We sell big model cars, and the steering servo is the part our customers complain about. I'd like our own large-scale RC servo with an aluminium case, made for us under contract, about 20,000 a year. It sits in the middle of the market: it should feel solid and last, but it can't be priced like a race part. A contract shop has to be able to put it together with ordinary presses and screwdrivers.

It should be rated 60 kg cm at 7.4 V and turn 60 degrees in 0.2 s or better with no load. Travel is 180 degrees. With a 30 mm horn it has to hold 5 kg for as long as you like, and free play at the horn should stay under 1 degree. Supply is 6.0 to 8.4 V through the normal three-way receiver plug (2.54 mm pitch, good for 3 A continuous) on a 300 mm lead, with command pulses of 500 to 2,500 microseconds. Keep it under 240 g. It lives outdoors in mud, dust and splashes.

The car is fixed, so these sizes are too. The servo drops into a 65 x 31 mm opening with a relief for the lead at the output end. It's held through rubber bushes that need 6.6 mm holes on a 74.4 x 19 mm pattern. There's 50 mm of depth below the mounting face and 25 mm above it to the top of the output. Our horns have a 17-tooth V serration, 9.5 mm over 8 mm and 5 mm long, with an M4 screw that needs at least 5 mm of thread. The gears nearest the horn are the ones people strip, so our service desk must be able to change those without a soldering iron.

---

**What 60 kg cm means in a 30 mm case**

60 kg cm is 5.9 N m. On a 30 mm horn that is 5.89 / 0.030 = 196 N, which also pulls sideways on the output. Holding 5 kg takes 5 x 9.81 x 0.030 = 1.5 N m without a pause. The 65 x 31 mm opening allows a 64 x 30 mm body. With 1.6 mm side walls, 26.8 mm is left inside.

A brushed can motor of 24.4 x 27 mm fits that width. At 7.4 V it runs at 13,200 rpm and stalls at 42 mN m and 9.2 A. A brushless motor would have no brushes to wear, but it needs a three-phase driver and rotor sensing, which a middle-priced servo can do without. With 63% gear efficiency assumed and no loss in lead or board, the ratio must be 5.9 / (0.042 x 0.63) = 223. The output then turns at 59 rpm, or 60 degrees in 0.17 s.

**Motor upright, gears above it**

Lying down, the motor would save only 2.6 mm of height and would need a right-angle gear stage. I stand it upright at one end, with the output at the other and plain spur gears above. From the bottom the case is a cover, a middle case, a deck that carries the motor and gears, and a gear housing with the mounting tabs.

**A gear train that doubles back**

Three stages would need about 6:1 each. A 13-tooth last pinion of module 0.7 would then drive a wheel 55 mm across. Four stages fit: 12:78, 16:54, 12:44 and 13:36, with modules of 0.3, 0.4, 0.5 and 0.7, which give 222.75. The last wheel is 26.0 mm over its teeth and clears the drafted walls by about 0.3 mm a side.

Laid in a line, the centre distances add up to 58.65 mm. With the motor and output gear at the ends that needs 84 mm. So the train folds: gears 1 and 3 share a centre axle, and gear 2 turns on an end axle. That puts the end axle only 0.5 mm off the motor's axis. Its seat is therefore a raised boss that bridges the motor pinion, and gear 2 is a bell that fits over the boss.

**Hard teeth only where they are needed**

The last mesh carries 5.9 / 0.0126 = 468 N along the pitch circle, about 500 N on the flank. Over 6 mm of face that is roughly 1,600 MPa of contact pressure, which only hardened steel bears. The last two stages and all three compound pinions are case-hardened 16MnCr5.

The gear 1 and 2 wheels carry far less and are hard-drawn phosphor bronze, hobbed with no hardening or grinding. The motor pinion is pre-toughened 42CrMo4. Each compound gear is a wheel pressed on a pinion's collar, so a hob can run out freely on both.

The centre axle is a 4 mm hardened dowel. At stall it bends with about 266 N x 10.7 mm = 2,850 N mm, or 450 MPa.

**One moulded deck sets the centres**

A machined metal deck would hold the centres more closely but would need boring on every piece. At 20,000 a year I mould the deck in PA6-GF30, with the motor pilot and both bush seats in position zones of 0.11 mm. The teeth are cut for 0.07 to 0.10 mm of backlash to suit.

Knurled brass bushes spread the axle loads. The roof bush takes about 450 N on 10 x 2.9 mm of nylon, or 16 MPa. Eight small pads on the deck's upper lip seat the housing without play, because the housing holds the other ends of the axles.

**Output, feedback and stops**

Two 689 ball bearings (9 x 17 x 4 mm) sit 14.7 mm apart. The horn puts 196 x 22.9 / 14.7 = 305 N on the upper one and the tooth force adds up to 163 N. That is about 470 N against a static rating of 665 N.

The output shaft is brass, because its spline and thread then need no hardening. Stall torque puts 68 MPa of shear in its 7.8 mm neck, counting the M4 thread as a 4 mm hole. Five pressed flats join it to the steel output gear. The sixth side stays round, so the shaft enters one way only.

The potentiometer hangs under the deck in line with the output. Its split tang is 2.58 mm over the flats and springs into a 2.5 mm slot, so the feedback reads the output itself without slack. A 3 mm pin in the output gear meets lugs in the housing at 95 degrees, 5 degrees past the travel.

**Getting the heat out**

The winding has 7.4 / 9.2 = 0.8 ohm. Holding with 2.3 A makes 2.3² x 0.8 = 4.2 W. A plastic case would trap that heat, so the middle case is 6063 aluminium. Three saddles are bored to 24.6 mm round the can, and heat paste fills the 0.1 mm gap.

Six fins stand at the motor end. Fins, saddles and screw holes all run along the case's height, which suits an extrusion that is sawn, milled at both ends and anodised. A die casting needs a dearer tool and anodises poorly. The cover and gear housing have ribs, tabs and stepped seats, so they are moulded like the deck.

**Keeping mud out and the lead in**

A thin nitrile ring lies at each of the three case joints, squeezed about 0.2 mm. There is an O-ring under each case screw and one on the shaft. The lead leaves at the output end through a rubber grommet, just above the cover's seal.

**Board and wiring**

The board lies flat against the motor's insulating end cap and is soldered to its terminals, which saves the motor wires. Three thin wires go to the potentiometer. An H-bridge drives the motor. A shunt lets the controller cap the current at 9.2 A, and a thermistor lets it rest a hot motor. The plug's contacts heat with the square of the current, so before release the controller's 10 s limit must be changed from a mean of 3 A to an rms value of 3 A. That leaves 10 x (3 / 9.2)² = 1.1 s of stall in every 10 s.

**Assembly and service**

1. Press the bushes into deck and housing, and the wheels on their pinions.
2. Swing gear 1 in under the bridge, tilted, then press the centre axle through it.
3. Screw motor and potentiometer to the deck, and solder the board in the open.
4. Slide the middle case over plug and board, seat the grommet and close the cover.
5. Drop in gear 2, then lower gear 3 and the output together and grease them.
6. Fit the housing and drive four 48 mm screws from below.

With those screws out, the housing lifts off and the output gear, gear 3 and gear 2 come out.

**Check against the brief**

- 60 kg cm at 7.4 V: just missed. The lead's two 20 AWG cores add 0.02 ohm, so the stall falls to 7.4 / 0.824 = 9.0 A and 5.8 N m, or 59 kg cm, before bridge and shunt take their share. Before release the gear ratio must rise to make up for all three, which costs some of the speed's reserve, and the current cap must fall in step to spare the gears. The gear efficiency is to be tested.
- Speed: met by calculation, 0.17 s of the 0.2 s allowed, before the higher ratio.
- Travel: met, 180 degrees.
- Holding 5 kg: 1.5 N m at 2.3 A; case temperature to be tested.
- Free play: the teeth give about 0.5 degrees and axle play brings the estimate to 0.8; to be tested. If the centre and end axles both stand at the edge of their 0.11 mm zones, away from the output, that adds 0.2, which uses up the 1 degree, so those zones must shrink.
- Mass: estimated at 200 to 220 g; to be weighed.
- Opening, holes, horn and M4 thread: met, with 6.6 mm holes at 74.4 x 19 mm, a 17-tooth spline 9.5 over 8 mm and 5 mm long, and 7 mm of thread.
- Height: met, 44.4 mm of 50 below the mounting face and 21.1 mm of 25 above.
- Supply, plug and lead: met for holding, as 2.3 A steady is within the plug's 3 A. Stall current, up to 10.4 A at 8.4 V if uncapped, must be held to about one second in ten, which needs the rms limit; how warm the plug gets under repeated stalls is to be tested.
- Pulse control: to be tested; the firmware is still to be written.
- Mud and splashes: to be tested.
- Gear change without soldering: met for the three gears nearest the horn. Gear 1 needs its pressed axle pulled.
- Ordinary presses and screwdrivers: met, but the board and its wires also need a soldering iron, and the stop pin needs retaining compound.
- Price: not costed.
- Aluminium case: only the middle case is; the buyer must say whether a nylon cover, deck and housing will do.
- Lasting: not shown; brushes, bronze wheels and brass spline need an endurance run, for a life the buyer has yet to name.

A quiet stall puts 5.9 / 0.009 = 656 N on a stop lug; whether the nylon bears it is still to be worked out. The lugs don't bear a run into them at full speed, so the controller must keep the output off them. At stall the bronze flanks come close to yielding, so wheels 1 and 2 must be checked against the bar's yield strength and widened if they fail. Gear 2's pressed wheel has little reserve: an estimated 1.0 N m of grip against 0.73 N m. The least interference that gives this grip must go on the drawings.

design.py (build123d, millimetres) builds the pieces and their assembly, and ends with product, the parts list, where each made piece names the folder of its shop programs. Its other words: bodies: what moves as one, the first standing still; joins: how the copies of a body hold; joints: a tree, each at 0 in the pose drawn; couples: gears, screws, belts and cables; cables: drawn only; order: each copy with the way it comes from, and how far; show: about six seconds of the product at work; yearly: how many are made in a year; spec: the ratings, loads, sizes and flows of such a product; turn: leaves its place by turning; drives: what moves each axis; tools: tool points with their payload; tolerances: datums, sizes and fits that matter, by piece. Part 1 of 2:

FILE: design.py
"""Large-scale RC servo, 60 kg cm: brushed motor, four spur stages, finned aluminium middle case."""

import math

from build123d import *


# ---------------------------------------------------------------- case
LENGTH, WIDTH = 64, 30
COVER_H, CASE_H, DECK_H, HOUSING_H = 5.8, 29.5, 4.2, 16.4
CASE_Z = COVER_H
DECK_Z = CASE_Z + CASE_H
HOUSING_Z = DECK_Z + DECK_H
LEDGE_Z = HOUSING_Z + HOUSING_H
CORNER_R = 0.5
SEAM = 0.2  # broken edges at the joint of deck and housing
DRAFT = 0.6
WALL, INNER_R = 1.6, 0.6
SCREW_X, SCREW_Y = 28.4, 11.4
SCREW_PLACES = [(sx * SCREW_X, sy * SCREW_Y) for sx in (-1, 1) for sy in (-1, 1)]
SCREW_HOLE, SCREW_PILOT = 2.8, 2.2

# Eight-sided rooms, whose lips and seals pass inside the screws
ROOM_X, ROOM_Y = LENGTH / 2 - WALL, WIDTH / 2 - WALL
ROOM_FIN_X = -26.6
ROOM_CUT, ROOM_R = 36, 3  # the corner flats lie on x + y = ROOM_CUT
LIP_W, LIP_H, LIP_PLAY, LEAD_IN = 1, 1.2, 0.1, 0.3
SEAL_CORD, SEAL_W, SEAL_DEPTH, SEAL_R = 0.8, 1.05, 0.58, 0.25
PAD_W, PAD_PRESS = 3, 0.02  # pads on the deck's upper lip, which seat the housing without play
PAD_XS = (-17, 0, 17)

# Bottom cover
NOTCH_L, NOTCH_W, NOTCH_H = 6, 5.8, 1.8
HEAD_BORE, HEAD_Z = 5.5, 3.3
RING_BORE, RING_DEPTH = 3.5, 0.75
COVER_LIP_H = 4  # the tall lip is the beam that keeps the seal squeezed between the screws
LIP_GAP_W = 10  # the lip is left off at both ends, for motor and grommet
POST_D, POST_PLACES = 2.4, [(20, -8), (20, 8)]  # under the board's free end
MOTOR_POST_X, POST_GAP = -23, 0.4  # the post under the motor ends short of the board, so the cover never clamps the two

# Middle case
FINS, FIN_PITCH, FIN_T, FIN_R, FIN_SETBACK, FIN_RECESS_W = 6, 2.65, 1.2, 0.5, 0.6, 18.4
FIN_DEPTH = 3.8
CASE_STOCK = 0.2  # the room is extruded this much smaller than its milled ends
DECK_REGISTER, COVER_REGISTER = 2.3, COVER_LIP_H + 0.3
EXIT_W, EXIT_H = 6.4, 3.7  # cable exit
SADDLE_W, SADDLE_BORE = 9, 24.6  # heat paste fills the gap to the motor

# Gear housing
OUTPUT_X = 17
SPAN, TAB_T, TAB_Z = 82, 4.3, 44.4
TAB_HOLE, TAB_SLOT, TAB_HOLE_X, TAB_HOLE_Y, TAB_HOLE_EDGE = 6.6, 3.3, 37.2, 9.5, 0.2
TAB_RIB_L, TAB_RIB_W, TAB_RIB_H, TAB_RIB_Y = 4.9, 1, 0.9, 3.3
ROOF_H, ROOF_W, ROOF_R, ROOF_START, ROOF_SLOPE_L = 1.3, 27.4, 14.5, -29.9, 1.6
ROOF_Z = LEDGE_Z + ROOF_H
RING_D, RING_Z, BOSS_D, BOSS_Z, BOSS_MOUTH = 20.8, 58.5, 18.6, 59.3, 11
BOSS_RIBS, BOSS_RIB_W, BOSS_RIB_REACH = 6, 1.2, 13.8
ROOF_BLEND_R, ROOF_SLOPE_R = 10, 2
CEILING_Z, RECESS_R, RIB_T = ROOF_Z - WALL, 7, 1
STOP_ANGLE, LUG_END = 95, 135
LUG_GAP, LUG_CORE_D, LUG_CORE_AT = 0.4, 2.6, (13.2, 122)  # the lugs end this far above the output gear

# ---------------------------------------------------------------- gear train
PRESSURE_ANGLE, SHIFT = 20, 0.4
MODULE = {1: 0.3, 2: 0.4, 3: 0.5, 4: 0.7}  # by stage, from the motor on
WHEEL_SHIFT = {1: -0.5, 2: -0.5, 3: -SHIFT, 4: -SHIFT}  # the two fast wheels are cut deeper, to run free on the deck's moulded centres
PINION_THINNING = {1: 0, 2: 0.04, 3: 0.04, 4: 0.04}  # the teeth are thinned for backlash
WHEEL_THINNING = {1: 0.08, 2: 0, 3: 0.03, 4: 0.03}  # the two hardened wheels are not ground on their teeth, and run on moulded centres too
PINION_TEETH = {1: 12, 2: 16, 3: 12, 4: 13}
WHEEL_TEETH = {1: 78, 2: 54, 3: 44, 4: 36}
WHEEL_W = {1: 2, 2: 3.4, 3: 4, 4: 6}
PINION_W = {1: 2.6, 2: 3.9, 3: 4.4, 4: 6.4}
CENTRES = {stage: MODULE[stage] * (PINION_TEETH[stage] + WHEEL_TEETH[stage]) / 2 for stage in MODULE}
RATIO = {stage: WHEEL_TEETH[stage] / PINION_TEETH[stage] for stage in MODULE}
CENTRE_X = OUTPUT_X - CENTRES[4]
END_X = CENTRE_X - CENTRES[3]
MOTOR_X = CENTRE_X - CENTRES[1]
CENTRE_AXLE_D, CENTRE_AXLE_L, END_AXLE_D, END_AXLE_L = 4, 22, 3, 14
SEAT_POSITION = 0.11  # zone that holds the axes of the motor's pilot and of both bush seats in the deck
GEAR_PLAY = 0.05  # the wheel's grip and the dowel's oversize leave 0.02 of it
GEAR_BORE = {1: CENTRE_AXLE_D + GEAR_PLAY, 2: END_AXLE_D + GEAR_PLAY, 3: CENTRE_AXLE_D + GEAR_PLAY}  # by gear
PRESS = 0.04  # interference of the wheels on their collars, at its largest
COLLAR_BORE = {1: 5.5, 2: 4.5, 3: 7}
COLLAR_PROUD = 0.2  # gear 1 runs on its steel collar, with the wheel clear of the bush
COLLAR_L = {1: WHEEL_W[1] + COLLAR_PROUD, 2: 3.4, 3: WHEEL_W[3]}
BELL_D, BELL_BORE, BELL_H = 15, 11.6, 9.8  # hub of gear 2
EDGE = 0.15  # broken edges of small turned pieces
# Bushes as (bore, seat, length, oversize of the knurl's crests); at stall they press on the nylon with under 20 MPa
DECK_BUSH = CENTRE_AXLE_D - 0.02, 12, 2, 0.08
ROOF_BUSH = CENTRE_AXLE_D + 0.02, 10, 2.9, 0.08
END_BUSH = END_AXLE_D + 0.02, 6, 2.5, 0.05
FLANGE_W, FLANGE_T, SEAT_LEAD_IN = 0.5, 0.3, 0.2
ROOF_SEAT_L, END_SEAT_L = 3, 2.6
ROOF_BOSS_D, END_BOSS_D = 14, 9.2
WASHER_T = 0.3

# Heights in the gear chamber
DECK_T = 2
MOTOR_Z = 33.2  # underside of the deck's floor, which hangs down into the middle case
FLOOR_Z = MOTOR_Z + DECK_T
GEAR_1_Z = FLOOR_Z + FLANGE_T + COLLAR_PROUD
CENTRE_WASHER_Z = GEAR_1_Z + WHEEL_W[1] + PINION_W[2]
GEAR_3_Z = CENTRE_WASHER_Z + WASHER_T
GEAR_TOP_Z = GEAR_3_Z + PINION_W[4] + WHEEL_W[3]
END_FLOAT = 0.2  # of each gear stack and of the output
ROOF_BUSH_Z = GEAR_TOP_Z + END_FLOAT + FLANGE_T
PINION_2_Z = GEAR_TOP_Z - PINION_W[3] - COLLAR_L[2]
GEAR_2_Z = PINION_2_Z + COLLAR_L[2] - BELL_H
END_BOSS_Z = PINION_2_Z - WASHER_T - FLANGE_T
MOTOR_PINION_Z = GEAR_1_Z - (PINION_W[1] - WHEEL_W[1]) / 2
NICHE_Z, WINDOW_X = 39.5, -12.6  # the end axle's boss bridges the motor pinion, and is open toward gear 1
GEAR_1_ROOM, GEAR_1_TILT = 0.4, 18  # gear 1 goes in tilted by this angle, over the spigot and under the bridge
SPIGOT_RIBS, SPIGOT_RIB_STEP, SPIGOT_RIB_T = 6, 45, 1.8

# Output, in two bearings 689 (9 x 17 x 4); a 30 mm horn at stall loads them with 460 N at most
BEARING_BORE, BEARING_D, BEARING_W = 9, 17, 4
JOURNAL_D, LOWER_SEAT_D = BEARING_BORE + 0.008, BEARING_D - 0.01  # the rings that turn are pressed: m5 and N6
SPIGOT_D, UPPER_SEAT_D = BEARING_BORE - 0.02, BEARING_D + 0.02  # the rings that stand are pushed home by hand, in seats moulded to size
RING_T = 1.25  # radial thickness of an inner ring
LOWER_Z, UPPER_Z = 38.1, 52.8
SEAT_Z = UPPER_Z + END_FLOAT  # mouth of the upper bearing's seat
RELIEF_D, RELIEF_H = 15.2, 0.2  # keeps the shoulders of gear and housing off the inner rings
SPIGOT_FOOT_D = 10.4
OUTPUT_GEAR_Z, HUB_D, HUB_R = GEAR_3_Z, 20, 0.8
SLEEVE_D, SLEEVE_BORE, SLEEVE_R = 11, 9.1, 0.4
SHAFT_Z = OUTPUT_GEAR_Z + WHEEL_W[4]  # top face of the output gear
# Five flats of a hexagon: the sixth side stays round, so the shaft enters one way only, with its socket clocked to the stop pin
FLAT_ANGLES, FLATS_AF, FLATS_PRESS = (-120, -60, 0, 60, 120), 8, 0.06
FLATS_L, FLATS_OVERRUN, FLATS_CHAMFER = 5.4, 0.2, 0.7
STOP_PIN_D, STOP_PIN_L, STOP_PIN_IN, STOP_PIN_R = 3, 9, 4.4, 9
STOP_PIN_HOLE, STOP_PIN_POINT = STOP_PIN_D + 0.05, 0.9  # a slip fit with retaining compound, which leaves the hardened rim unstressed
SOCKET_L, SOCKET_W, SOCKET_R, SOCKET_DEPTH, SOCKET_CHAMFER = 5, 2.5, 0.8, 3.5, 0.6
# The shaft's O-ring lies in a groove of the collar, squeezed 12%
SHAFT_SEAL_BORE, SHAFT_SEAL_CORD = 8.5, 1
GROOVE_D, GROOVE_W, GROOVE_Z = 8.65, 1.3, 57.5
GLAND_D, GLAND_MOUTH, GLAND_LEAD_L, GLAND_TOP_Z = 10.4, 11.1, 0.5, 58.9

# Spline for the horn: V serration of 17 teeth, 9.5 over 8, with an M4 x 0.7 thread for the horn screw
SPLINE_TEETH, SPLINE_D, SPLINE_ROOT_D, SPLINE_TOP_Z, SPLINE_L = 17, 9.5, 8, 65.5, 5
SPLINE_LAND, SPLINE_CHAMFER, NECK_D, NECK_R, COLLAR_D = 0.1, 0.75, 7.8, 0.5, 10.2
HORN_THREAD, HORN_PITCH, HORN_MOUTH = 4, 0.7, 4.3
HORN_THREAD_L, HORN_DRILL, HORN_DRILL_L = 7, 3.3, 9.5

# ---------------------------------------------------------------- motor, potentiometer, board, lead
MOTOR_D, MOTOR_L, MOTOR_CAP_L, MOTOR_BOSS_D, MOTOR_BOSS_H = 24.4, 27, 3, 6.3, 1.5
MOTOR_SHAFT_D, MOTOR_KNURL_D, MOTOR_SCREW_Y, MOTOR_SCREW_D, MOTOR_SCREW_L = 2, 2.04, 8.5, 2.5, 5
MOTOR_PILOT = MOTOR_BOSS_D + 0.02
MOTOR_THREAD_L, ARMATURE_D, ARMATURE_TOP, ARMATURE_L = 3.6, 16.6, -4, 15
TERMINAL_Y, TERMINAL_W, TERMINAL_T, TERMINAL_L = 9, 1.6, 0.4, 3.2
POT_SIZE, POT_H, POT_FLANGE_T, POT_BUSH_D, POT_BUSH_H = 13, 6, 1, 6, 3
POT_Z = MOTOR_Z - 4  # the face that the flange is screwed to
POT_SHAFT_D, POT_SCREW_Y, POT_SCREW_D, POT_SCREW_L = 4, 9.2, 2.2, 6.5
POT_FLATS, POT_SLIT, POT_TANG_L = SOCKET_W + 0.08, 0.8, 3.4  # the split tang springs in its socket, so the feedback has no slack
POT_LUG_X, POT_LUG_L, POT_PITCH = -5, 2.5, 2.54
BOARD_TOP_Z, BOARD_T = MOTOR_Z - MOTOR_L, 1.2  # the board lies against the motor's end cap, centred on its rear boss
BOARD_Z = BOARD_TOP_Z - BOARD_T
BOARD_MOTOR_HOLE, TERMINAL_HOLE, LEAD_HOLE, POT_WIRE_HOLE = MOTOR_BOSS_D + 0.1, 1.8, 1.2, 0.8
LEAD_PAD_X, LEAD_PAD_PITCH, POT_PAD_X = 18.5, 3, 10
CORE_D, CORE_Z, LEAD_ARCH = 1.5, CASE_Z + EXIT_H / 2, 1.4
POT_WIRE_D, POT_WIRE_BOW = 0.8, 1.5
PLUG_L, PLUG_W, PLUG_T, PLUG_PITCH = 14, 7.8, 2.6, 2.54  # three-way servo plug, 2.54 mm pitch
FOLD_R, FIRST_LEG_Y, FOLDS_X = 6.2, 19, (-16, 40, -6)  # the 300 mm lead lies folded behind the case
PLUG_X, PLUG_Y = 28, FIRST_LEG_Y + 2 * FOLD_R * len(FOLDS_X)
GROMMET_FLANGE, GROMMET_NOSE, GROMMET_RIM = 1.5, 2, 1
GROMMET_W, GROMMET_H = EXIT_W + 0.2, EXIT_H + 0.3  # squeezed between the notch and the cover
GROMMET_HOLE, GROMMET_PITCH = 1.35, 1.9  # each hole grips one core
GROMMET_START = ROOM_X - GROMMET_FLANGE
CASE_SCREW_D, CASE_SCREW_L, CASE_SCREW_PITCH, CASE_SCREW_THREAD_L = 2.5, 48, 1.1, 14
SCREW_RING_BORE, SCREW_RING_CORD = 2.5, 0.6

UP = (Align.CENTER, Align.CENTER, Align.MIN)
DOWN = (Align.CENTER, Align.CENTER, Align.MAX)
SLOPE = math.tan(math.radians(DRAFT))


# ---------------------------------------------------------------- shared sketches
def level(z):
    return Plane.XY.offset(z)


def polar(radius, degrees):
    return radius * math.cos(math.radians(degrees)), radius * math.sin(math.radians(degrees))


def at(x, z, turn=0, y=0):
    return Location((x, y, z), (0, 0, turn))


def upside_down(x, z, turn=0, y=0):
    return at(x, z, turn, y) * Rotation(180, 0, 0)


def room_corners(start, inset=0):
    """Corners of an eight-sided room that runs from x = start to the output end, anticlockwise."""
    x0, x1, y, cut = start + inset, ROOM_X - inset, ROOM_Y - inset, ROOM_CUT - inset * math.sqrt(2)
    front = [(x0, -cut - x0), (y - cut, -y), (cut - y, -y), (x1, x1 - cut)]
    return front + [(px, -py) for px, py in reversed(front)]


def room(start, z, inset=0):
    with BuildSketch(level(z)) as outline:
        Polygon(*room_corners(start, inset), align=None)
        fillet(outline.vertices(), ROOM_R - inset)
    return outline.sketch


def hollow(outline, depth, taper=0):
    """A pocket with rounded corners at its floor; a negative depth goes down."""
    with BuildPart() as pocket:
        extrude(outline, depth, taper=taper)
        fillet(pocket.edges().group_by(Axis.Z)[-1 if depth > 0 else 0], INNER_R)
    return pocket.part


def lip(start, z, height, taper=0):
    """A locating lip with its lead-in."""
    with BuildPart() as ring:
        extrude(room(start, z, LIP_PLAY), height, taper=taper)
        chamfer(ring.edges().group_by(Axis.Z)[-1], LEAD_IN)
        extrude(room(start, z, LIP_PLAY + LIP_W), height, taper=-taper, mode=Mode.SUBTRACT)
    return ring.part


def seal_groove(start, z, depth):
    with BuildPart() as groove:
        extrude(room(start, z, LIP_PLAY - SEAL_W), depth)
        extrude(room(start, z, LIP_PLAY), depth, mode=Mode.SUBTRACT)
        fillet(groove.edges().group_by(Axis.Z)[-1 if depth > 0 else 0], SEAL_R)
    return groove.part


def turned(profile):
    """The half section of a round piece from (radius, z) points, ready to revolve about Z."""
    with BuildSketch(Plane.XZ) as section:
        Polygon(*profile, align=None)
    return section.sketch


def tip_diameter(module, teeth, shift):
    return module * (teeth + 2 + 2 * shift)


def pinion_diameter(stage):
    return tip_diameter(MODULE[stage], PINION_TEETH[stage], SHIFT)


def wheel_diameter(stage):
    return tip_diameter(MODULE[stage], WHEEL_TEETH[stage], WHEEL_SHIFT[stage])


def gear_outline(stage, teeth, shift, thinning, z):
    """Involute teeth with round roots; the first tooth points along +X."""
    module, alpha = MODULE[stage], math.radians(PRESSURE_ANGLE)
    pitch, tip = module * teeth / 2, tip_diameter(module, teeth, shift) / 2
    base, root = pitch * math.cos(alpha), tip - 2.25 * module
    foot = root + 0.25 * module
    thickness = module * (math.pi / 2 + 2 * shift * math.tan(alpha)) - thinning

    def half_angle(radius):
        roll = math.acos(min(base / radius, 1))
        return math.degrees(thickness / (2 * pitch) + math.tan(alpha) - alpha - math.tan(roll) + roll)

    radii = [foot + (tip - foot) * k / 5 for k in range(6)]
    step = 360 / teeth
    with BuildLine() as tooth:
        rising = Spline([polar(r, -half_angle(r)) for r in radii])
        falling = Spline([polar(r, half_angle(r)) for r in reversed(radii)])
        ThreePointArc(rising @ 1, (tip, 0), falling @ 0)
        ThreePointArc(falling @ 1, polar(root, step / 2), polar(foot, step - half_angle(foot)))
    rim = Wire([edge.rotate(Axis.Z, k * step) for k in range(teeth) for edge in tooth.edges()])
    with BuildSketch(level(z)) as outline:
        add(Face(rim))
    return outline.sketch


def pinion_outline(stage, z=0):
    return gear_outline(stage, PINION_TEETH[stage], SHIFT, PINION_THINNING[stage], z)


def wheel_outline(stage, z=0):
    return gear_outline(stage, WHEEL_TEETH[stage], WHEEL_SHIFT[stage], WHEEL_THINNING[stage], z)


def bore_profile(diameter, bottom, top, lead=EDGE):
    """A through bore with a lead-in at both mouths."""
    r = diameter / 2
    return [(0, bottom), (r + lead, bottom), (r, bottom + lead), (r, top - lead), (r + lead, top), (0, top)]


# ---------------------------------------------------------------- case pieces (drawn at their heights in the servo, the middle case from its own underside)
def make_bottom_cover():
    inside = LIP_PLAY + LIP_W
    with BuildPart() as cover:
        with BuildSketch(level(COVER_H)):
            RectangleRounded(LENGTH, WIDTH, CORNER_R)
        extrude(amount=-COVER_H, taper=DRAFT)
        # Corner notches
        with BuildSketch(level(NOTCH_H)):
            with GridLocations(LENGTH, WIDTH, 2, 2):
                RectangleRounded(2 * NOTCH_L, 2 * NOTCH_W, CORNER_R)
        extrude(amount=-NOTCH_H, mode=Mode.SUBTRACT)
        # Tray, which steps round the notches
        ledge = NOTCH_H + WALL
        extrude(room(ROOM_FIN_X, COVER_H, inside), ledge - COVER_H, mode=Mode.SUBTRACT)
        with BuildSketch(level(ledge), mode=Mode.PRIVATE) as tray:
            add(room(ROOM_FIN_X, 0, inside))
            with GridLocations(LENGTH, WIDTH, 2, 2):
                RectangleRounded(2 * (NOTCH_L + WALL), 2 * (NOTCH_W + WALL), CORNER_R + WALL, mode=Mode.SUBTRACT)
        add(hollow(tray.sketch, WALL - ledge), mode=Mode.SUBTRACT)
        # Lip, open at both ends, and the seal's groove
        add(lip(ROOM_FIN_X, COVER_H, COVER_LIP_H, DRAFT))
        with BuildSketch(level(COVER_H)):
            Rectangle(LENGTH, LIP_GAP_W)
        extrude(amount=COVER_LIP_H, taper=-3, mode=Mode.SUBTRACT)
        add(seal_groove(ROOM_FIN_X, COVER_H, -SEAL_DEPTH), mode=Mode.SUBTRACT)
        # The wall under the fins is cored out from below
        with BuildSketch():
            with Locations(((ROOM_FIN_X + inside - LENGTH / 2) / 2, 0)):
                RectangleRounded(LENGTH / 2 + ROOM_FIN_X + inside - 2 * WALL, WIDTH - 2 * (NOTCH_W + WALL), 1)
        extrude(amount=COVER_H - SEAL_DEPTH - WALL, taper=2, mode=Mode.SUBTRACT)
        # Posts under the board
        for places, top in ((POST_PLACES, BOARD_Z), ([(MOTOR_POST_X, 0)], BOARD_Z - POST_GAP)):
            with BuildSketch(level(WALL)):
                with Locations(*places):
                    Circle(POST_D / 2)
            extrude(amount=top - WALL, taper=1)
        # Screw holes with seats for head and O-ring
        with Locations(*SCREW_PLACES):
            Cylinder(HEAD_BORE / 2, HEAD_Z, align=UP, mode=Mode.SUBTRACT)
            Cylinder(RING_BORE / 2, HEAD_Z + RING_DEPTH, align=UP, mode=Mode.SUBTRACT)
            Cylinder(CASE_SCREW_D / 2 + 0.1, COVER_H, align=UP, mode=Mode.SUBTRACT)
    return cover.part


def case_section(bore):
    """The extruded section of the middle case, with the motor saddles at the given bore."""
    fin_root = FIN_DEPTH - LENGTH / 2
    gaps = [(k - FINS / 2) * FIN_PITCH for k in range(FINS + 1)]
    gap_w = FIN_PITCH - FIN_T
    outer_gap_w = FIN_RECESS_W / 2 - gaps[-1] + gap_w / 2
    with BuildSketch() as cavity:
        add(room(ROOM_FIN_X, 0, CASE_STOCK))
        with BuildSketch(mode=Mode.SUBTRACT):
            with Locations((MOTOR_X, 0)):
                Rectangle(SADDLE_W, WIDTH)
                Rectangle(WIDTH, SADDLE_W, align=(Align.MAX, Align.CENTER))
                Circle(bore / 2, mode=Mode.SUBTRACT)
    with BuildSketch() as section:
        RectangleRounded(LENGTH, WIDTH, CORNER_R)
        with Locations((fin_root, 0)):
            with Locations(*[(0, y) for y in gaps[1:-1]]):
                RectangleRounded(2 * FIN_DEPTH, gap_w, FIN_R, align=(Align.MAX, Align.CENTER), mode=Mode.SUBTRACT)
            with GridLocations(0, FIN_RECESS_W - outer_gap_w, 1, 2):
                RectangleRounded(2 * FIN_DEPTH, outer_gap_w, FIN_R, align=(Align.MAX, Align.CENTER), mode=Mode.SUBTRACT)
        with Locations((-LENGTH / 2, 0)):
            Rectangle(2 * FIN_SETBACK, FIN_RECESS_W, mode=Mode.SUBTRACT)
        fillet([v for v in section.vertices() if abs(v.X + LENGTH / 2 - FIN_SETBACK) < 0.01 and abs(v.Y) < gaps[-1]], FIN_R)
        add(cavity.sketch, mode=Mode.SUBTRACT)
        with Locations(*SCREW_PLACES):
            Circle(SCREW_HOLE / 2, mode=Mode.SUBTRACT)
    return section.sketch


def make_middle_case():
    with BuildPart() as case:
        extrude(case_section(SADDLE_BORE), CASE_H, dir=(0, 0, 1))
        # Registers for the cover's lip and the deck's floor
        extrude(room(ROOM_FIN_X, 0), COVER_REGISTER, mode=Mode.SUBTRACT)
        extrude(room(ROOM_FIN_X, CASE_H), -DECK_REGISTER, mode=Mode.SUBTRACT)
        # Notch for the grommet: the lead leaves above the cover's seal
        with Locations((ROOM_X, 0)):
            Box(4 * WALL, EXIT_W, EXIT_H, align=UP, mode=Mode.SUBTRACT)
    return case.part


def pinion_niche():
    """The motor's pilot hole, which runs on under the end axle's boss, and the window where gear 1 reaches in."""
    r = MOTOR_PILOT / 2
    with BuildPart() as niche:
        with Locations((MOTOR_X, 0)):
            add(revolve(turned([(0, MOTOR_Z), (r + LEAD_IN, MOTOR_Z), (r, MOTOR_Z + LEAD_IN), (r, FLOOR_Z), (r - 0.1, NICHE_Z), (0, NICHE_Z)]), Axis.Z, mode=Mode.PRIVATE))
        with BuildSketch(level(NICHE_Z)):
            with Locations((END_X, 0)):
                Circle(END_BOSS_D / 2)
            with Locations((WINDOW_X, 0)):
                Rectangle(END_BOSS_D, END_BOSS_D, align=(Align.MIN, Align.CENTER), mode=Mode.INTERSECT)
        extrude(amount=MOTOR_Z - NICHE_Z, taper=-DRAFT)
    return niche.part


def bush_seat(size, depth):
    """z = 0 is the face under the bush's flange, and the seat runs down from it."""
    r = size[1] / 2
    with BuildPart() as seat:
        revolve(turned([(0, 0), (r + SEAT_LEAD_IN, 0), (r, -SEAT_LEAD_IN), (r, -depth), (0, -depth)]), Axis.Z)
    return seat.part


def lip_pad():
    """Stands on the lip's outer face, which is x = 0, from the floor of the seal's groove up to the lead-in."""
    proud, top = LIP_PLAY + PAD_PRESS, HOUSING_Z + LIP_H - LEAD_IN
    with BuildPart() as pad:
        extrude(turned([(-EDGE, HOUSING_Z - SEAL_DEPTH), (proud, HOUSING_Z - SEAL_DEPTH), (proud, top - proud), (0, top), (-EDGE, top)]), PAD_W / 2, both=True)
    return pad.part


def make_deck():
    inside = LIP_PLAY + LIP_W
    with BuildPart() as deck:
        with BuildSketch(level(DECK_Z)):
            RectangleRounded(LENGTH, WIDTH, CORNER_R)
        extrude(amount=DECK_H, taper=DRAFT)
        chamfer(deck.edges().group_by(Axis.Z)[-1], SEAM)
        # The floor hangs down into the middle case's register, and steps up over the fins
        extrude(room(ROOM_FIN_X, DECK_Z, LIP_PLAY), MOTOR_Z - DECK_Z)
        chamfer(deck.edges().group_by(Axis.Z)[0], LEAD_IN)
        extrude(room(-ROOM_X, HOUSING_Z, inside), DECK_Z + DECK_T - HOUSING_Z, mode=Mode.SUBTRACT)
        add(hollow(room(ROOM_FIN_X, DECK_Z + DECK_T, inside), FLOOR_Z - DECK_Z - DECK_T), mode=Mode.SUBTRACT)
        # Lip with its fitting pads, and seal grooves
        add(lip(-ROOM_X, HOUSING_Z, LIP_H))
        add(seal_groove(-ROOM_X, HOUSING_Z, -SEAL_DEPTH), mode=Mode.SUBTRACT)
        add(seal_groove(ROOM_FIN_X, DECK_Z, SEAL_DEPTH), mode=Mode.SUBTRACT)
        with Locations(*[at(x, 0, side * 90, side * (ROOM_Y - LIP_PLAY)) for x in PAD_XS for side in (-1, 1)], at(ROOM_X - LIP_PLAY, 0), at(LIP_PLAY - ROOM_X, 0, 180)):
            add(lip_pad())
        # Raised boss of the end axle, bridging the motor pinion
        with BuildSketch(level(FLOOR_Z)):
            with Locations((END_X, 0)):
                Circle(END_BOSS_D / 2)
        extrude(amount=END_BOSS_Z - FLOOR_Z, taper=DRAFT)
        add(pinion_niche(), mode=Mode.SUBTRACT)
        # Seats of the axle bushes; the end axle stops on its seat's floor
        with Locations((CENTRE_X, 0, FLOOR_Z)):
            add(bush_seat(DECK_BUSH, DECK_T), mode=Mode.SUBTRACT)
        with Locations((END_X, 0, END_BOSS_Z)):
            add(bush_seat(END_BUSH, END_SEAT_L), mode=Mode.SUBTRACT)
        # Hollow spigot for the lower bearing, its foot relieved for gear 1; the ribs that tie it to the rim; the potentiometer's seat under it
        top, r, foot = LOWER_Z + BEARING_W - 0.2, SPIGOT_D / 2, SPIGOT_FOOT_D / 2
        with Locations((OUTPUT_X, 0)):
            add(revolve(turned([(0, POT_Z), (r, POT_Z), (r + 0.1, MOTOR_Z), (r + 0.1, FLOOR_Z), (foot + 0.05, FLOOR_Z), (foot, LOWER_Z),
                                (r, LOWER_Z), (r, top - LEAD_IN), (r - LEAD_IN, top), (0, top)]), Axis.Z, mode=Mode.PRIVATE))
        with BuildSketch(level(FLOOR_Z)):
            with Locations((CENTRE_X, 0)):
                Circle(wheel_diameter(1) / 2 + GEAR_1_ROOM)
            Rectangle(WIDTH, SPIGOT_FOOT_D, align=(Align.MIN, Align.CENTER), mode=Mode.INTERSECT)
        extrude(amount=LOWER_Z - FLOOR_Z, mode=Mode.SUBTRACT)
        fan = SPIGOT_RIBS * SPIGOT_RIB_STEP
        with BuildSketch(level(FLOOR_Z)):
            with Locations((OUTPUT_X, 0)):
                with PolarLocations(0, SPIGOT_RIBS, (SPIGOT_RIB_STEP - fan) / 2, fan):
                    Rectangle(WIDTH, SPIGOT_RIB_T, align=(Align.MIN, Align.CENTER))
            add(room(-ROOM_X, 0, LIP_PLAY + LIP_W / 2), mode=Mode.INTERSECT)
        extrude(amount=LOWER_Z - LUG_GAP - FLOOR_Z)
        with BuildSketch(level(MOTOR_Z)):
            with Locations((OUTPUT_X, 0)):
                Rectangle(SPIGOT_RIB_T, 2 * POT_SCREW_Y)
                with GridLocations(0, 2 * POT_SCREW_Y, 1, 2):
                    Circle(POT_SCREW_D + 0.2)
        extrude(amount=POT_Z - MOTOR_Z, taper=DRAFT)
        seat, pass_r = POT_BUSH_D / 2 + 0.1, POT_SHAFT_D / 2 + 0.25
        with Locations((OUTPUT_X, 0)):
            add(revolve(turned([(0, POT_Z), (seat + LEAD_IN, POT_Z), (seat, POT_Z + LEAD_IN), (seat, POT_Z + POT_BUSH_H), (seat - 0.1, FLOOR_Z), (pass_r + 0.1, FLOOR_Z + 1),
                                (pass_r, top), (0, top)]), Axis.Z, mode=Mode.PRIVATE), mode=Mode.SUBTRACT)
        # Holes for the screws of potentiometer, motor and case
        with Locations(*[(OUTPUT_X, side * POT_SCREW_Y, POT_Z) for side in (-1, 1)]):
            Cylinder(0.8 * POT_SCREW_D / 2, FLOOR_Z - POT_Z, align=UP, mode=Mode.SUBTRACT)
        with Locations(*[(MOTOR_X, side * MOTOR_SCREW_Y, MOTOR_Z) for side in (-1, 1)]):
            Cylinder(MOTOR_SCREW_D / 2 + 0.1, DECK_T, align=UP, mode=Mode.SUBTRACT)
        with Locations(*[(x, y, DECK_Z) for x, y in SCREW_PLACES]):
            Cylinder(SCREW_HOLE / 2, DECK_H, align=UP, mode=Mode.SUBTRACT)
    return deck.part


def roof_outline(z, inset=0):
    """The raised panel: straight along the case, round about the output."""
    start = ROOF_START - ROOF_SLOPE_R / 2 + inset
    with BuildSketch(level(z)) as outline:
        with Locations((start, 0)):
            Rectangle(OUTPUT_X - start, ROOF_W - 2 * inset, align=(Align.MIN, Align.CENTER))
        with Locations((OUTPUT_X, 0)):
            Circle(ROOF_R - inset)
        fillet([v for v in outline.vertices() if v.X > 0 and abs(v.Y) > 1], ROOF_BLEND_R)
    return outline.sketch


def stop_lugs():
    """Two cored blocks between the bearing's seat and the case's sides, each with a half-round cradle for the stop pin."""
    bottom = SHAFT_Z + LUG_GAP
    with BuildPart() as lug:
        with BuildSketch(level(CEILING_Z)):
            Polygon((0, 0), polar(WIDTH, STOP_ANGLE), polar(WIDTH, LUG_END), align=None)
            Rectangle(LENGTH, WIDTH - WALL, mode=Mode.INTERSECT)
            Circle(UPPER_SEAT_D / 2 + 0.01, mode=Mode.SUBTRACT)
        extrude(amount=bottom - CEILING_Z, taper=DRAFT)
        with Locations((*polar(STOP_PIN_R, STOP_ANGLE), SEAT_Z)):
            Cone(STOP_PIN_D / 2 + 0.05, STOP_PIN_D / 2, SEAT_Z - bottom, align=DOWN, mode=Mode.SUBTRACT)
        with Locations((*polar(*LUG_CORE_AT), CEILING_Z)):
            Cone(LUG_CORE_D / 2 + 0.1, LUG_CORE_D / 2, CEILING_Z - bottom, align=DOWN, mode=Mode.SUBTRACT)
        mirror(about=Plane.XZ)
    return Pos(OUTPUT_X, 0) * lug.part


def make_gear_housing():
    tab_top = TAB_Z + TAB_T
    under, over = (TAB_Z - HOUSING_Z) * SLOPE, (tab_top - HOUSING_Z) * SLOPE
    with BuildPart() as housing:
        # Skirt, tabs and upper case: three tiers whose long sides lie in one drafted plane
        for bottom, top, length, lean in ((HOUSING_Z, TAB_Z, LENGTH, 0), (TAB_Z, tab_top, SPAN, under), (tab_top, LEDGE_Z, LENGTH - 2 * over, over)):
            with BuildSketch(level(bottom)):
                RectangleRounded(length, WIDTH - 2 * lean, CORNER_R)
            extrude(amount=top - bottom, taper=DRAFT)
        chamfer(housing.edges().group_by(Axis.Z)[0], SEAM)
        # Under the tabs the end walls lean the other way, so that they leave the core
        with BuildSketch(Plane.XZ):
            Polygon((LENGTH / 2 - 2 * under, HOUSING_Z), (SPAN / 2, HOUSING_Z), (SPAN / 2, TAB_Z), (LENGTH / 2 - under, TAB_Z), align=None)
            mirror(about=Plane.YZ)
        extrude(amount=WIDTH, both=True, mode=Mode.SUBTRACT)
        # Open holes and ribs of the mounting tabs
        with BuildSketch(level(TAB_Z)):
            with GridLocations(2 * TAB_HOLE_X, 2 * TAB_HOLE_Y, 2, 2):
                Circle(TAB_HOLE / 2)
            with GridLocations(SPAN, 2 * TAB_HOLE_Y, 2, 2):
                Rectangle(SPAN - 2 * TAB_HOLE_X, TAB_SLOT)
        extrude(amount=TAB_T, taper=-DRAFT, mode=Mode.SUBTRACT)
        with Locations((0, 0, tab_top)):
            with GridLocations(2 * TAB_HOLE_X, 2 * TAB_HOLE_Y, 2, 2):
                Cone(TAB_HOLE / 2, TAB_HOLE / 2 + TAB_HOLE_EDGE, TAB_HOLE_EDGE, align=DOWN, mode=Mode.SUBTRACT)
        with BuildSketch(level(tab_top)):
            with GridLocations(0, 2 * TAB_RIB_Y, 1, 2):
                RectangleRounded(LENGTH + 2 * TAB_RIB_L, TAB_RIB_W, 0.3)
        extrude(amount=TAB_RIB_H, taper=3)
        # The tabs are cored out from below
        with BuildSketch(level(TAB_Z)):
            with GridLocations((SPAN + LENGTH) / 2 - WALL / 2, 0, 2, 1):
                RectangleRounded((SPAN - LENGTH) / 2 - 2 * WALL, 2 * (TAB_HOLE_Y - WALL) - TAB_HOLE, 1)
        extrude(amount=TAB_T / 2, taper=2, mode=Mode.SUBTRACT)
        # Roof panel, sloped and blended at the motor end
        with BuildSketch(Plane.XZ, mode=Mode.PRIVATE) as side:
            Polygon((-LENGTH / 2, LEDGE_Z - WALL), (LENGTH / 2, LEDGE_Z - WALL), (LENGTH / 2, ROOF_Z), (ROOF_START + ROOF_SLOPE_L, ROOF_Z), (ROOF_START, LEDGE_Z), (-LENGTH / 2, LEDGE_Z), align=None)
            fillet([v for v in side.vertices() if abs(v.X) < LENGTH / 2 - 1], ROOF_SLOPE_R)
        add(extrude(roof_outline(LEDGE_Z), ROOF_H, mode=Mode.PRIVATE) & extrude(side.sketch, WIDTH, both=True, mode=Mode.PRIVATE))
        # Stepped bearing boss and its ribs
        with Locations((OUTPUT_X, 0)):
            add(revolve(turned([(0, ROOF_Z), (RING_D / 2 + 0.05, ROOF_Z), (RING_D / 2, RING_Z), (BOSS_D / 2 + 0.05, RING_Z), (BOSS_D / 2, BOSS_Z), (0, BOSS_Z)]), Axis.Z, mode=Mode.PRIVATE))
        rib = extrude(turned([(BOSS_D / 2, ROOF_Z), (BOSS_RIB_REACH, ROOF_Z), (BOSS_RIB_REACH, ROOF_Z + 0.1), (RING_D / 2 - 0.1, RING_Z - 0.2), (BOSS_D / 2, RING_Z - 0.2)]),
                      BOSS_RIB_W / 2, both=True, mode=Mode.PRIVATE)
        with Locations((OUTPUT_X, 0)):
            with PolarLocations(0, BOSS_RIBS):
                add(rib)
        # Gear chamber
        add(hollow(room(-ROOM_X, HOUSING_Z), LEDGE_Z - WALL - HOUSING_Z, DRAFT), mode=Mode.SUBTRACT)
        start, width = ROOF_START + ROOF_SLOPE_L + WALL, ROOF_W - 2 * WALL
        with BuildSketch(level(LEDGE_Z - WALL), mode=Mode.PRIVATE) as recess:
            with Locations((start, 0)):
                Rectangle(OUTPUT_X - start, width, align=(Align.MIN, Align.CENTER))
            fillet(recess.vertices().group_by(Axis.X)[0], RECESS_R)
            with Locations((OUTPUT_X, 0)):
                Circle(width / 2)
        add(hollow(recess.sketch, ROOF_H), mode=Mode.SUBTRACT)
        # Bosses of the bushes and the bearing, tied by ribs
        with BuildSketch(level(CEILING_Z)):
            with Locations((CENTRE_X, 0), (END_X, 0)):
                Rectangle(RIB_T, ROOF_W - WALL)
            with Locations((END_X, 0)):
                Rectangle(OUTPUT_X - END_X, RIB_T, align=(Align.MIN, Align.CENTER))
        extrude(amount=ROOF_BUSH_Z + LEAD_IN - CEILING_Z)
        for x, diameter, bottom in ((CENTRE_X, ROOF_BOSS_D, ROOF_BUSH_Z), (END_X, END_BOSS_D, ROOF_BUSH_Z), (OUTPUT_X, RING_D, SEAT_Z)):
            with Locations((x, 0, CEILING_Z)):
                Cylinder(diameter / 2, CEILING_Z - bottom, align=DOWN)
        # Seats of bushes and bearing, and the bore of the shaft seal with its lead-in
        for x, size in ((CENTRE_X, ROOF_BUSH), (END_X, END_BUSH)):
            with Locations(upside_down(x, ROOF_BUSH_Z)):
                add(bush_seat(size, ROOF_SEAT_L), mode=Mode.SUBTRACT)
        r, shoulder = UPPER_SEAT_D / 2, SEAT_Z + BEARING_W
        relief = shoulder + RELIEF_H
        with Locations((OUTPUT_X, 0)):
            add(revolve(turned([(0, SEAT_Z), (r + LEAD_IN, SEAT_Z), (r, SEAT_Z + LEAD_IN), (r, shoulder), (RELIEF_D / 2, shoulder), (RELIEF_D / 2, relief),
                                (GLAND_MOUTH / 2, relief), (GLAND_D / 2, relief + GLAND_LEAD_L), (GLAND_D / 2, GLAND_TOP_Z),
                                (BOSS_MOUTH / 2, GLAND_TOP_Z), (BOSS_MOUTH / 2, BOSS_Z), (0, BOSS_Z)]), Axis.Z, mode=Mode.PRIVATE), mode=Mode.SUBTRACT)
        # Lugs that the stop pin meets just beyond the travel
        add(stop_lugs())
        # Pilot holes of the case screws
        depth = HOUSING_H - WALL
        with Locations(*[(x, y, HOUSING_Z) for x, y in SCREW_PLACES]):
            Cone(SCREW_PILOT / 2, SCREW_PILOT / 2 - depth * SLOPE, depth, align=UP, mode=Mode.SUBTRACT)
            Cone(SCREW_HOLE / 2, SCREW_PILOT / 2 - 0.1, CASE_SCREW_PITCH, align=UP, mode=Mode.SUBTRACT)
    return housing.part


def grommet_holes(x):
    with BuildSketch(Plane.YZ.offset(x)) as holes:
        with Locations((0, CORE_Z)):
            with GridLocations(GROMMET_PITCH, 0, 3, 1):
                Circle(GROMMET_HOLE / 2)
    return holes.sketch


def make_grommet():
    """Drawn unsqueezed. It fills the middle case's notch and grips the three cores; the cover's seal runs across its flat underside."""
    with BuildPart() as grommet:
        with BuildSketch(Plane.YZ.offset(GROMMET_START)):
            with Locations((0, CORE_Z)):
                Rectangle(GROMMET_W, GROMMET_H)
        extrude(amount=LENGTH / 2 - GROMMET_START)
        # The inner flange takes a pull on the lead
        with BuildSketch(Plane.YZ.offset(GROMMET_START)):
            with Locations((0, CORE_Z - GROMMET_H / 2)):
                Rectangle(EXIT_W + 2 * GROMMET_RIM, COVER_REGISTER + GROMMET_RIM / 2, align=(Align.CENTER, Align.MIN))
        extrude(amount=GROMMET_FLANGE)
        with BuildSketch(Plane.YZ.offset(LENGTH / 2)):
            with Locations((0, CORE_Z)):
                RectangleRounded(EXIT_W + 2 * GROMMET_RIM, EXIT_H + 2 * GROMMET_RIM, 1)
        with BuildSketch(Plane.YZ.offset(LENGTH / 2 + GROMMET_NOSE)):
            with Locations((0, CORE_Z)):
                RectangleRounded(GROMMET_W, EXIT_H, 1)
        loft()
        extrude(grommet_holes(GROMMET_START), LENGTH / 2 + GROMMET_NOSE - GROMMET_START, mode=Mode.SUBTRACT)
    return grommet.part


# ---------------------------------------------------------------- gears and output (each gear from its own underside)
def make_motor_pinion():
    with BuildPart() as pinion:
        extrude(pinion_outline(1), PINION_W[1])
        revolve(turned(bore_profile(MOTOR_SHAFT_D, 0, PINION_W[1])), Axis.Z, mode=Mode.SUBTRACT)
    return pinion.part


def compound_pinion(gear):
    """The steel pinion of a compound gear: teeth from z = 0 up, and above them the collar that takes the wheel."""
    teeth_top = PINION_W[gear + 1]
    top, r = teeth_top + COLLAR_L[gear], (COLLAR_BORE[gear] + PRESS) / 2
    with BuildPart() as pinion:
        extrude(pinion_outline(gear + 1), teeth_top)
        revolve(turned([(0, teeth_top), (r, teeth_top), (r, top - EDGE), (r - EDGE, top), (0, top)]), Axis.Z)
        revolve(turned(bore_profile(GEAR_BORE[gear], 0, top)), Axis.Z, mode=Mode.SUBTRACT)
    return pinion.part


def make_gear_1_pinion():
    return compound_pinion(1)


def make_gear_2_pinion():
    return compound_pinion(2)


def make_gear_3_pinion():
    return compound_pinion(3)


def flat_wheel(gear):
    with BuildPart() as wheel:
        extrude(wheel_outline(gear), WHEEL_W[gear])
        revolve(turned(bore_profile(COLLAR_BORE[gear], 0, WHEEL_W[gear])), Axis.Z, mode=Mode.SUBTRACT)
    return wheel.part


def make_gear_1_wheel():
    return flat_wheel(1)


def make_gear_3_wheel():
    return flat_wheel(3)


def make_gear_2_wheel():
    """A bell: the hollow hub covers the deck's raised boss and lifts the pinion to the top level."""
    hollow = BELL_H - COLLAR_L[2]
    with BuildPart() as wheel:
        extrude(wheel_outline(2), WHEEL_W[2])
        revolve(turned([(0, WHEEL_W[2]), (BELL_D / 2, WHEEL_W[2]), (BELL_D / 2, BELL_H - LEAD_IN), (BELL_D / 2 - LEAD_IN, BELL_H), (0, BELL_H)]), Axis.Z)
        revolve(turned([(0, 0), (BELL_BORE / 2 + LEAD_IN, 0), (BELL_BORE / 2, LEAD_IN), (BELL_BORE / 2, hollow), (0, hollow)]), Axis.Z, mode=Mode.SUBTRACT)
        revolve(turned(bore_profile(COLLAR_BORE[2], hollow, BELL_H)), Axis.Z, mode=Mode.SUBTRACT)
    return wheel.part


def flats(across, z):
    """What five flats take off a round shaft."""
    with BuildSketch(level(z)) as segments:
        for angle in FLAT_ANGLES:
            with Locations(Location(polar(across / 2, angle), angle)):
                Rectangle(1, across, align=(Align.MIN, Align.CENTER))
    return segments.sketch


def keyed_bore():
    with BuildSketch() as bore:
        Circle(BEARING_BORE / 2)
        add(flats(FLATS_AF, 0), mode=Mode.SUBTRACT)
    return bore.sketch


def make_output_gear():
    """z = 0 is the mouth of the lower bearing's recess. The sleeve on top holds the upper bearing's inner ring against the shaft's collar."""
    teeth_z, face, top = OUTPUT_GEAR_Z - LOWER_Z, SHAFT_Z - LOWER_Z, UPPER_Z - LOWER_Z
    hub, sleeve, bore = HUB_D / 2, SLEEVE_D / 2, SLEEVE_BORE / 2
    with BuildPart() as gear:
        extrude(wheel_outline(4, teeth_z), WHEEL_W[4])
        revolve(turned([(0, 0), (hub - LEAD_IN, 0), (hub, LEAD_IN), (hub, teeth_z), (0, teeth_z)]), Axis.Z)
        fillet([e for e in gear.edges().filter_by(GeomType.CIRCLE) if abs(e.radius - hub) < 0.01 and abs(e.arc_center.Z - teeth_z) < 0.01], HUB_R)
        revolve(turned([(0, face), (sleeve, face), (sleeve, top - EDGE), (sleeve - EDGE, top), (0, top)]), Axis.Z)
        fillet([e for e in gear.edges().filter_by(GeomType.CIRCLE) if abs(e.radius - sleeve) < 0.01 and abs(e.arc_center.Z - face) < 0.01], SLEEVE_R)
        revolve(turned([(0, 0), (LOWER_SEAT_D / 2 + LEAD_IN, 0), (LOWER_SEAT_D / 2, LEAD_IN), (LOWER_SEAT_D / 2, BEARING_W), (RELIEF_D / 2, BEARING_W),
                        (RELIEF_D / 2, BEARING_W + RELIEF_H), (0, BEARING_W + RELIEF_H)]), Axis.Z, mode=Mode.SUBTRACT)
        revolve(turned([(0, face), (bore, face), (bore, top - EDGE), (bore + EDGE, top), (0, top)]), Axis.Z, mode=Mode.SUBTRACT)
        extrude(keyed_bore(), top, mode=Mode.SUBTRACT)
        with Locations((STOP_PIN_R, 0, face)):
            CounterSinkHole(STOP_PIN_HOLE / 2, STOP_PIN_HOLE / 2 + EDGE, STOP_PIN_IN, 90)
        with Locations((STOP_PIN_R, 0, face - STOP_PIN_IN)):
            Cone(0, STOP_PIN_HOLE / 2, STOP_PIN_POINT, align=DOWN, mode=Mode.SUBTRACT)
    return gear.part


def spline_corners():
    """The V serration, anticlockwise: a root, then the two corners of a tip, for each tooth."""
    pitch, land = 360 / SPLINE_TEETH, math.degrees(SPLINE_LAND / SPLINE_D)
    tooth = ((SPLINE_ROOT_D, 0), (SPLINE_D, pitch / 2 - land), (SPLINE_D, pitch / 2 + land))
    return [polar(diameter / 2, k * pitch + angle) for k in range(SPLINE_TEETH) for diameter, angle in tooth]


def make_output_shaft():
    """z = 0 is the top face of the output gear."""
    shoulder, groove, collar, top = (z - SHAFT_Z for z in (UPPER_Z + BEARING_W, GROOVE_Z, BOSS_Z, SPLINE_TOP_Z))
    spline_z, journal, rim = top - SPLINE_L, JOURNAL_D / 2, COLLAR_D / 2
    with BuildPart() as shaft:
        with BuildSketch(Plane.XZ) as section:
            Polygon((0, -FLATS_L), (journal - FLATS_CHAMFER, -FLATS_L), (journal, FLATS_CHAMFER - FLATS_L), (journal, shoulder), (rim, shoulder),
                    (rim, groove), (GROOVE_D / 2, groove), (GROOVE_D / 2, groove + GROOVE_W), (rim, groove + GROOVE_W),
                    (rim, collar - EDGE), (rim - EDGE, collar), (NECK_D / 2, collar), (NECK_D / 2, spline_z), (SPLINE_D / 2, spline_z),
                    (SPLINE_D / 2, top - SPLINE_CHAMFER), (SPLINE_D / 2 - SPLINE_CHAMFER, top), (0, top), align=None)
            fillet([v for v in section.vertices() if abs(v.X - NECK_D / 2) < 0.01], NECK_R)
        revolve(axis=Axis.Z)
        # Spline
        with BuildSketch(level(top)):
            Circle(COLLAR_D)
            Polygon(*spline_corners(), align=None, mode=Mode.SUBTRACT)
        extrude(amount=-SPLINE_L - NECK_R, mode=Mode.SUBTRACT)
        # Thread for the horn screw, with its countersink
        point, sink = HORN_DRILL / 2 / math.tan(math.radians(70)), (HORN_MOUTH - HORN_THREAD) / 2
        revolve(turned([(0, top), (0, top - HORN_DRILL_L - point), (HORN_DRILL / 2, top - HORN_DRILL_L), (HORN_DRILL / 2, top - HORN_THREAD_L),
                        (HORN_THREAD / 2, top - HORN_THREAD_L), (HORN_THREAD / 2, top - sink), (HORN_MOUTH / 2, top)]), Axis.Z, mode=Mode.SUBTRACT)
        # Flats for the gear, and the socket whose bevelled mouth turns the potentiometer's tang into line
        extrude(flats(FLATS_AF + FLATS_PRESS, -FLATS_L), FLATS_L + FLATS_OVERRUN, dir=(0, 0, 1), mode=Mode.SUBTRACT)
        with BuildSketch(level(-FLATS_L)):
            RectangleRounded(SOCKET_L, SOCKET_W, SOCKET_R)
        extrude(amount=SOCKET_DEPTH, mode=Mode.SUBTRACT)
        chamfer(shaft.faces().sort_by(Axis.Z)[0].inner_wires()[0].edges(), SOCKET_CHAMFER)
    return shaft.part


def bush(bore, seat, length, oversize):
    """z = 0 is the face of the flange that seats; the body points down, and is knurled to hold in the nylon."""
    r, flange = (seat + oversize) / 2, seat / 2 + FLANGE_W
    with BuildPart() as part:
        revolve(turned([(0, -length), (r - EDGE, -length), (r, EDGE - length), (r, 0), (flange, 0), (flange, FLANGE_T), (0, FLANGE_T)]), Axis.Z)
        revolve(turned(bore_profile(bore, -length, FLANGE_T)), Axis.Z, mode=Mode.SUBTRACT)
    return part.part

def make_deck_bush():
    return bush(*DECK_BUSH)


def make_roof_bush():
    return bush(*ROOF_BUSH)


def make_end_bush():
    return bush(*END_BUSH)


# ---------------------------------------------------------------- board
TERMINAL_PADS = [(MOTOR_X, side * TERMINAL_Y) for side in (-1, 1)]
LEAD_PADS = [(LEAD_PAD_X, k * LEAD_PAD_PITCH) for k in (-1, 0, 1)]
POT_PADS = [(POT_PAD_X, k * POT_PITCH) for k in (-1, 0, 1)]
BOARD_W, BOARD_END, BOARD_CORNER = 22.2, 22, 2.2  # it passes between the motor's saddles, and is 1.2 clear of the cover's lip
BOARD_START = MOTOR_X - BOARD_W / 2


def board_outline(inset=0):
    with BuildSketch() as outline:
        with Locations((BOARD_START + inset, 0)):
            Rectangle(BOARD_END - BOARD_START - 2 * inset, BOARD_W - 2 * inset, align=(Align.MIN, Align.CENTER))
        chamfer(outline.vertices(), BOARD_CORNER - inset / 2)
    return outline.sketch


def make_control_board():
    """The parts stand on +Z; in the servo they face the bottom cover."""
    with BuildPart() as board:
        with BuildSketch():
            add(board_outline())
            for places, diameter in (([(MOTOR_X, 0)], BOARD_MOTOR_HOLE), (TERMINAL_PADS, TERMINAL_HOLE), (LEAD_PADS, LEAD_HOLE), (POT_PADS, POT_WIRE_HOLE)):
                with Locations(*places):
                    Circle(diameter / 2, mode=Mode.SUBTRACT)
        extrude(amount=BOARD_T)
    return board.part


# ---------------------------------------------------------------- bought parts
def make_motor():
    """Steel can with magnets, nylon end cap and terminals; z = 0 is the front face."""
    with BuildPart() as can:
        Cylinder(MOTOR_D / 2, MOTOR_L - MOTOR_CAP_L, align=DOWN)
        fillet(can.edges().sort_by(Axis.Z)[-1], 0.8)
        Cylinder(MOTOR_D / 2 - 0.4, MOTOR_L, align=DOWN)
        Cylinder(MOTOR_BOSS_D / 2, MOTOR_BOSS_H, align=UP)
        with Locations((0, 0, -MOTOR_L)):
            Cylinder(MOTOR_BOSS_D / 2, MOTOR_BOSS_H, align=DOWN)
            with GridLocations(0, 2 * TERMINAL_Y, 1, 2):
                Box(TERMINAL_W, TERMINAL_T, TERMINAL_L, align=DOWN)
        with Locations((0, 0, ARMATURE_TOP + 0.3)):
            Cylinder(ARMATURE_D / 2 + 0.3, MOTOR_L + ARMATURE_TOP - 1.5, align=DOWN, mode=Mode.SUBTRACT)
        with Locations((0, 0, MOTOR_BOSS_H)):
            Cylinder(MOTOR_SHAFT_D / 2 + 0.02, MOTOR_L + MOTOR_BOSS_H + 0.2, align=DOWN, mode=Mode.SUBTRACT)
        with GridLocations(0, 2 * MOTOR_SCREW_Y, 1, 2):
            Cylinder(MOTOR_SCREW_D / 2, MOTOR_THREAD_L, align=DOWN, mode=Mode.SUBTRACT)
    return can.part


def make_motor_rotor():
    with BuildPart() as rotor:
        with Locations((0, 0, -MOTOR_L)):
            Cylinder(MOTOR_SHAFT_D / 2, MOTOR_L + MOTOR_PINION_Z - MOTOR_Z, align=UP)
        with Locations((0, 0, MOTOR_PINION_Z - MOTOR_Z)):
            Cylinder(MOTOR_KNURL_D / 2, PINION_W[1], align=UP)  # knurled seat of the pinion
        chamfer(rotor.edges().sort_by(Axis.Z)[-1], EDGE)
        with Locations((0, 0, ARMATURE_TOP)):
            Cylinder(ARMATURE_D / 2, ARMATURE_L, align=DOWN)
            Cylinder(2.5, ARMATURE_L + 5.5, align=DOWN)  # commutator
    return rotor.part


def make_potentiometer():
    """z = 0 is the face of the mounting flange."""
    with BuildPart() as pot:
        with BuildSketch():
            SlotCenterToCenter(2 * POT_SCREW_Y, 2 * POT_SCREW_D + 0.6, rotation=90)
            with GridLocations(0, 2 * POT_SCREW_Y, 1, 2):
                Circle(POT_SCREW_D / 2 + 0.1, mode=Mode.SUBTRACT)
        extrude(amount=-POT_FLANGE_T)
        with BuildSketch():
            RectangleRounded(POT_SIZE, POT_SIZE, 1.5)
        extrude(amount=-POT_H)
        Cylinder(POT_BUSH_D / 2, POT_BUSH_H, align=UP)
        with Locations((POT_LUG_X, 0, -POT_H)):
            with GridLocations(0, POT_PITCH, 1, 3):
                Box(0.4, 1.2, POT_LUG_L, align=DOWN)
        with Locations((0, 0, -POT_H / 2)):
            Cylinder(POT_SHAFT_D / 2 + 0.02, POT_H / 2 + POT_BUSH_H, align=UP, mode=Mode.SUBTRACT)
            Cylinder(POT_SIZE / 2 - 1.5, 1.6, align=UP, mode=Mode.SUBTRACT)
    return pot.part


def make_potentiometer_shaft():
    top = SHAFT_Z - FLATS_L + SOCKET_DEPTH - 0.4 - POT_Z
    with BuildPart() as shaft:
        with Locations((0, 0, 0.05 - POT_H / 2)):
            Cylinder(POT_SHAFT_D / 2, top + POT_H / 2 - 0.05, align=UP)
            Cylinder(POT_SIZE / 2 - 1.7, 1.5, align=UP)  # wiper carrier
        # Two flats with their lead-in, and the slit
        flat, foot = POT_FLATS / 2, top - POT_TANG_L
        with BuildSketch(Plane.YZ):
            Polygon((flat, foot), (POT_SHAFT_D, foot), (POT_SHAFT_D, top), (flat - LEAD_IN, top), (flat, top - LEAD_IN), align=None)
            mirror(about=Plane.YZ)
            with Locations((0, foot)):
                Rectangle(POT_SLIT, POT_TANG_L, align=(Align.CENTER, Align.MIN))
        extrude(amount=POT_SHAFT_D, both=True, mode=Mode.SUBTRACT)
    return shaft.part


def bearing_ring(inside, outside):
    """Balls and cage count as part of the outer ring."""
    with BuildPart() as ring:
        Cylinder(outside / 2, BEARING_W, align=UP)
        Cylinder(inside / 2, BEARING_W, align=UP, mode=Mode.SUBTRACT)
        chamfer(ring.edges().filter_by(GeomType.CIRCLE), EDGE)
    return ring.part


def make_inner_ring():
    return bearing_ring(BEARING_BORE, BEARING_BORE + 2 * RING_T)


def make_outer_ring():
    return bearing_ring(BEARING_BORE + 2 * RING_T + 0.06, BEARING_D)


def pin(diameter, length):
    with BuildPart() as part:
        Cylinder(diameter / 2, length, align=UP)
        chamfer(part.edges().filter_by(GeomType.CIRCLE), 0.08 * diameter)
    return part.part


def make_centre_axle():
    return pin(CENTRE_AXLE_D, CENTRE_AXLE_L)


def make_end_axle():
    return pin(END_AXLE_D, END_AXLE_L)


def make_stop_pin():
    return pin(STOP_PIN_D, STOP_PIN_L)


def shim_ring(bore):
    with BuildPart() as washer:
        Cylinder(bore, WASHER_T, align=UP)
        Cylinder(bore / 2 + 0.03, WASHER_T, align=UP, mode=Mode.SUBTRACT)
    return washer.part


def make_thrust_washer():
    return shim_ring(CENTRE_AXLE_D)


def make_end_washer():
    return shim_ring(END_AXLE_D)


def pan_screw(diameter, length, head_d, head_h, point):
    """Cross-recessed pan head; z = 0 is under the head, and the shank points down."""
    with BuildPart() as screw:
        Cylinder(head_d / 2, head_h, align=UP)
        fillet(screw.edges().sort_by(Axis.Z)[-1], head_h / 2)
        revolve(turned([(0, -length), (diameter / 2 - point / 2.5, -length), (diameter / 2, point - length), (diameter / 2, 0), (0, 0)]), Axis.Z)
        with BuildSketch(level(head_h)):
            Rectangle(0.55 * head_d, 0.14 * head_d)
            Rectangle(0.14 * head_d, 0.55 * head_d)
        extrude(amount=-0.7 * head_h, mode=Mode.SUBTRACT)
    return screw.part


def make_case_screw():
    return pan_screw(CASE_SCREW_D, CASE_SCREW_L, HEAD_BORE - 0.2, HEAD_Z - NOTCH_H, 1)


def make_motor_screw():
    return pan_screw(MOTOR_SCREW_D, MOTOR_SCREW_L, 5, 2.1, 0.3)


def make_potentiometer_screw():
    return pan_screw(POT_SCREW_D, POT_SCREW_L, 4.2, 1.8, 1.7)


def o_ring(bore, cord):
    with BuildPart() as ring:
        Torus((bore + cord) / 2, cord / 2)
    return ring.part


def make_shaft_seal():
    return o_ring(SHAFT_SEAL_BORE, SHAFT_SEAL_CORD)


def make_screw_seal():
    return o_ring(SCREW_RING_BORE, SCREW_RING_CORD)


def stretched_ring(start):
    """An O-ring as it lies round a lip."""
    path = room(start, 0, LIP_PLAY - SEAL_CORD / 2).face().outer_wire()
    with BuildPart() as ring:
        with BuildSketch(Plane(path @ 0, z_dir=path % 0)):
            Circle(SEAL_CORD / 2)
        sweep(path=path)
    return ring.part


def make_case_seal():
    return stretched_ring(ROOM_FIN_X)


def make_housing_seal():
    return stretched_ring(-ROOM_X)


def make_plug():
    """Lies on z = 0; the cores enter at x = 0 and the mouth faces +X. Two bevelled edges key it."""
    with BuildPart() as plug:
        Box(PLUG_L, PLUG_W, PLUG_T, align=(Align.MIN, Align.CENTER, Align.MIN))
        chamfer(plug.edges().filter_by(Axis.X).group_by(Axis.Z)[-1], 0.6)
        with Locations(*[(PLUG_L, k * PLUG_PITCH, PLUG_T / 2) for k in (-1, 0, 1)]):
            Box(12, 0.9, 0.9, mode=Mode.SUBTRACT)
    return plug.part


def half_pitch(stage):
    """A pinion stands with a gap toward the first tooth of its wheel."""
    return 180 / PINION_TEETH[stage]


if __name__ == "__main__":
    end_bush, inner_ring, outer_ring = make_end_bush(), make_inner_ring(), make_outer_ring()
    case_seal, screw_seal = make_case_seal(), make_screw_seal()
    case_screw, motor_screw, pot_screw = make_case_screw(), make_motor_screw(), make_potentiometer_screw()
    assembly = Compound(children=[
        at(0, 0) * make_bottom_cover(),  # Bottom cover-1
        at(0, CASE_Z) * make_middle_case(),  # Middle case-1
        at(0, 0) * make_deck(),  # Deck-1
        at(0, 0) * make_gear_housing(),  # Gear housing-1
        at(0, 0) * make_grommet(),  # Grommet-1
        at(0, CASE_Z - SEAL_DEPTH / 2) * case_seal,  # Case seal-1
        at(0, DECK_Z + SEAL_DEPTH / 2) * case_seal,  # Case seal-2
        at(0, HOUSING_Z - SEAL_DEPTH / 2) * make_housing_seal(),  # Housing seal-1
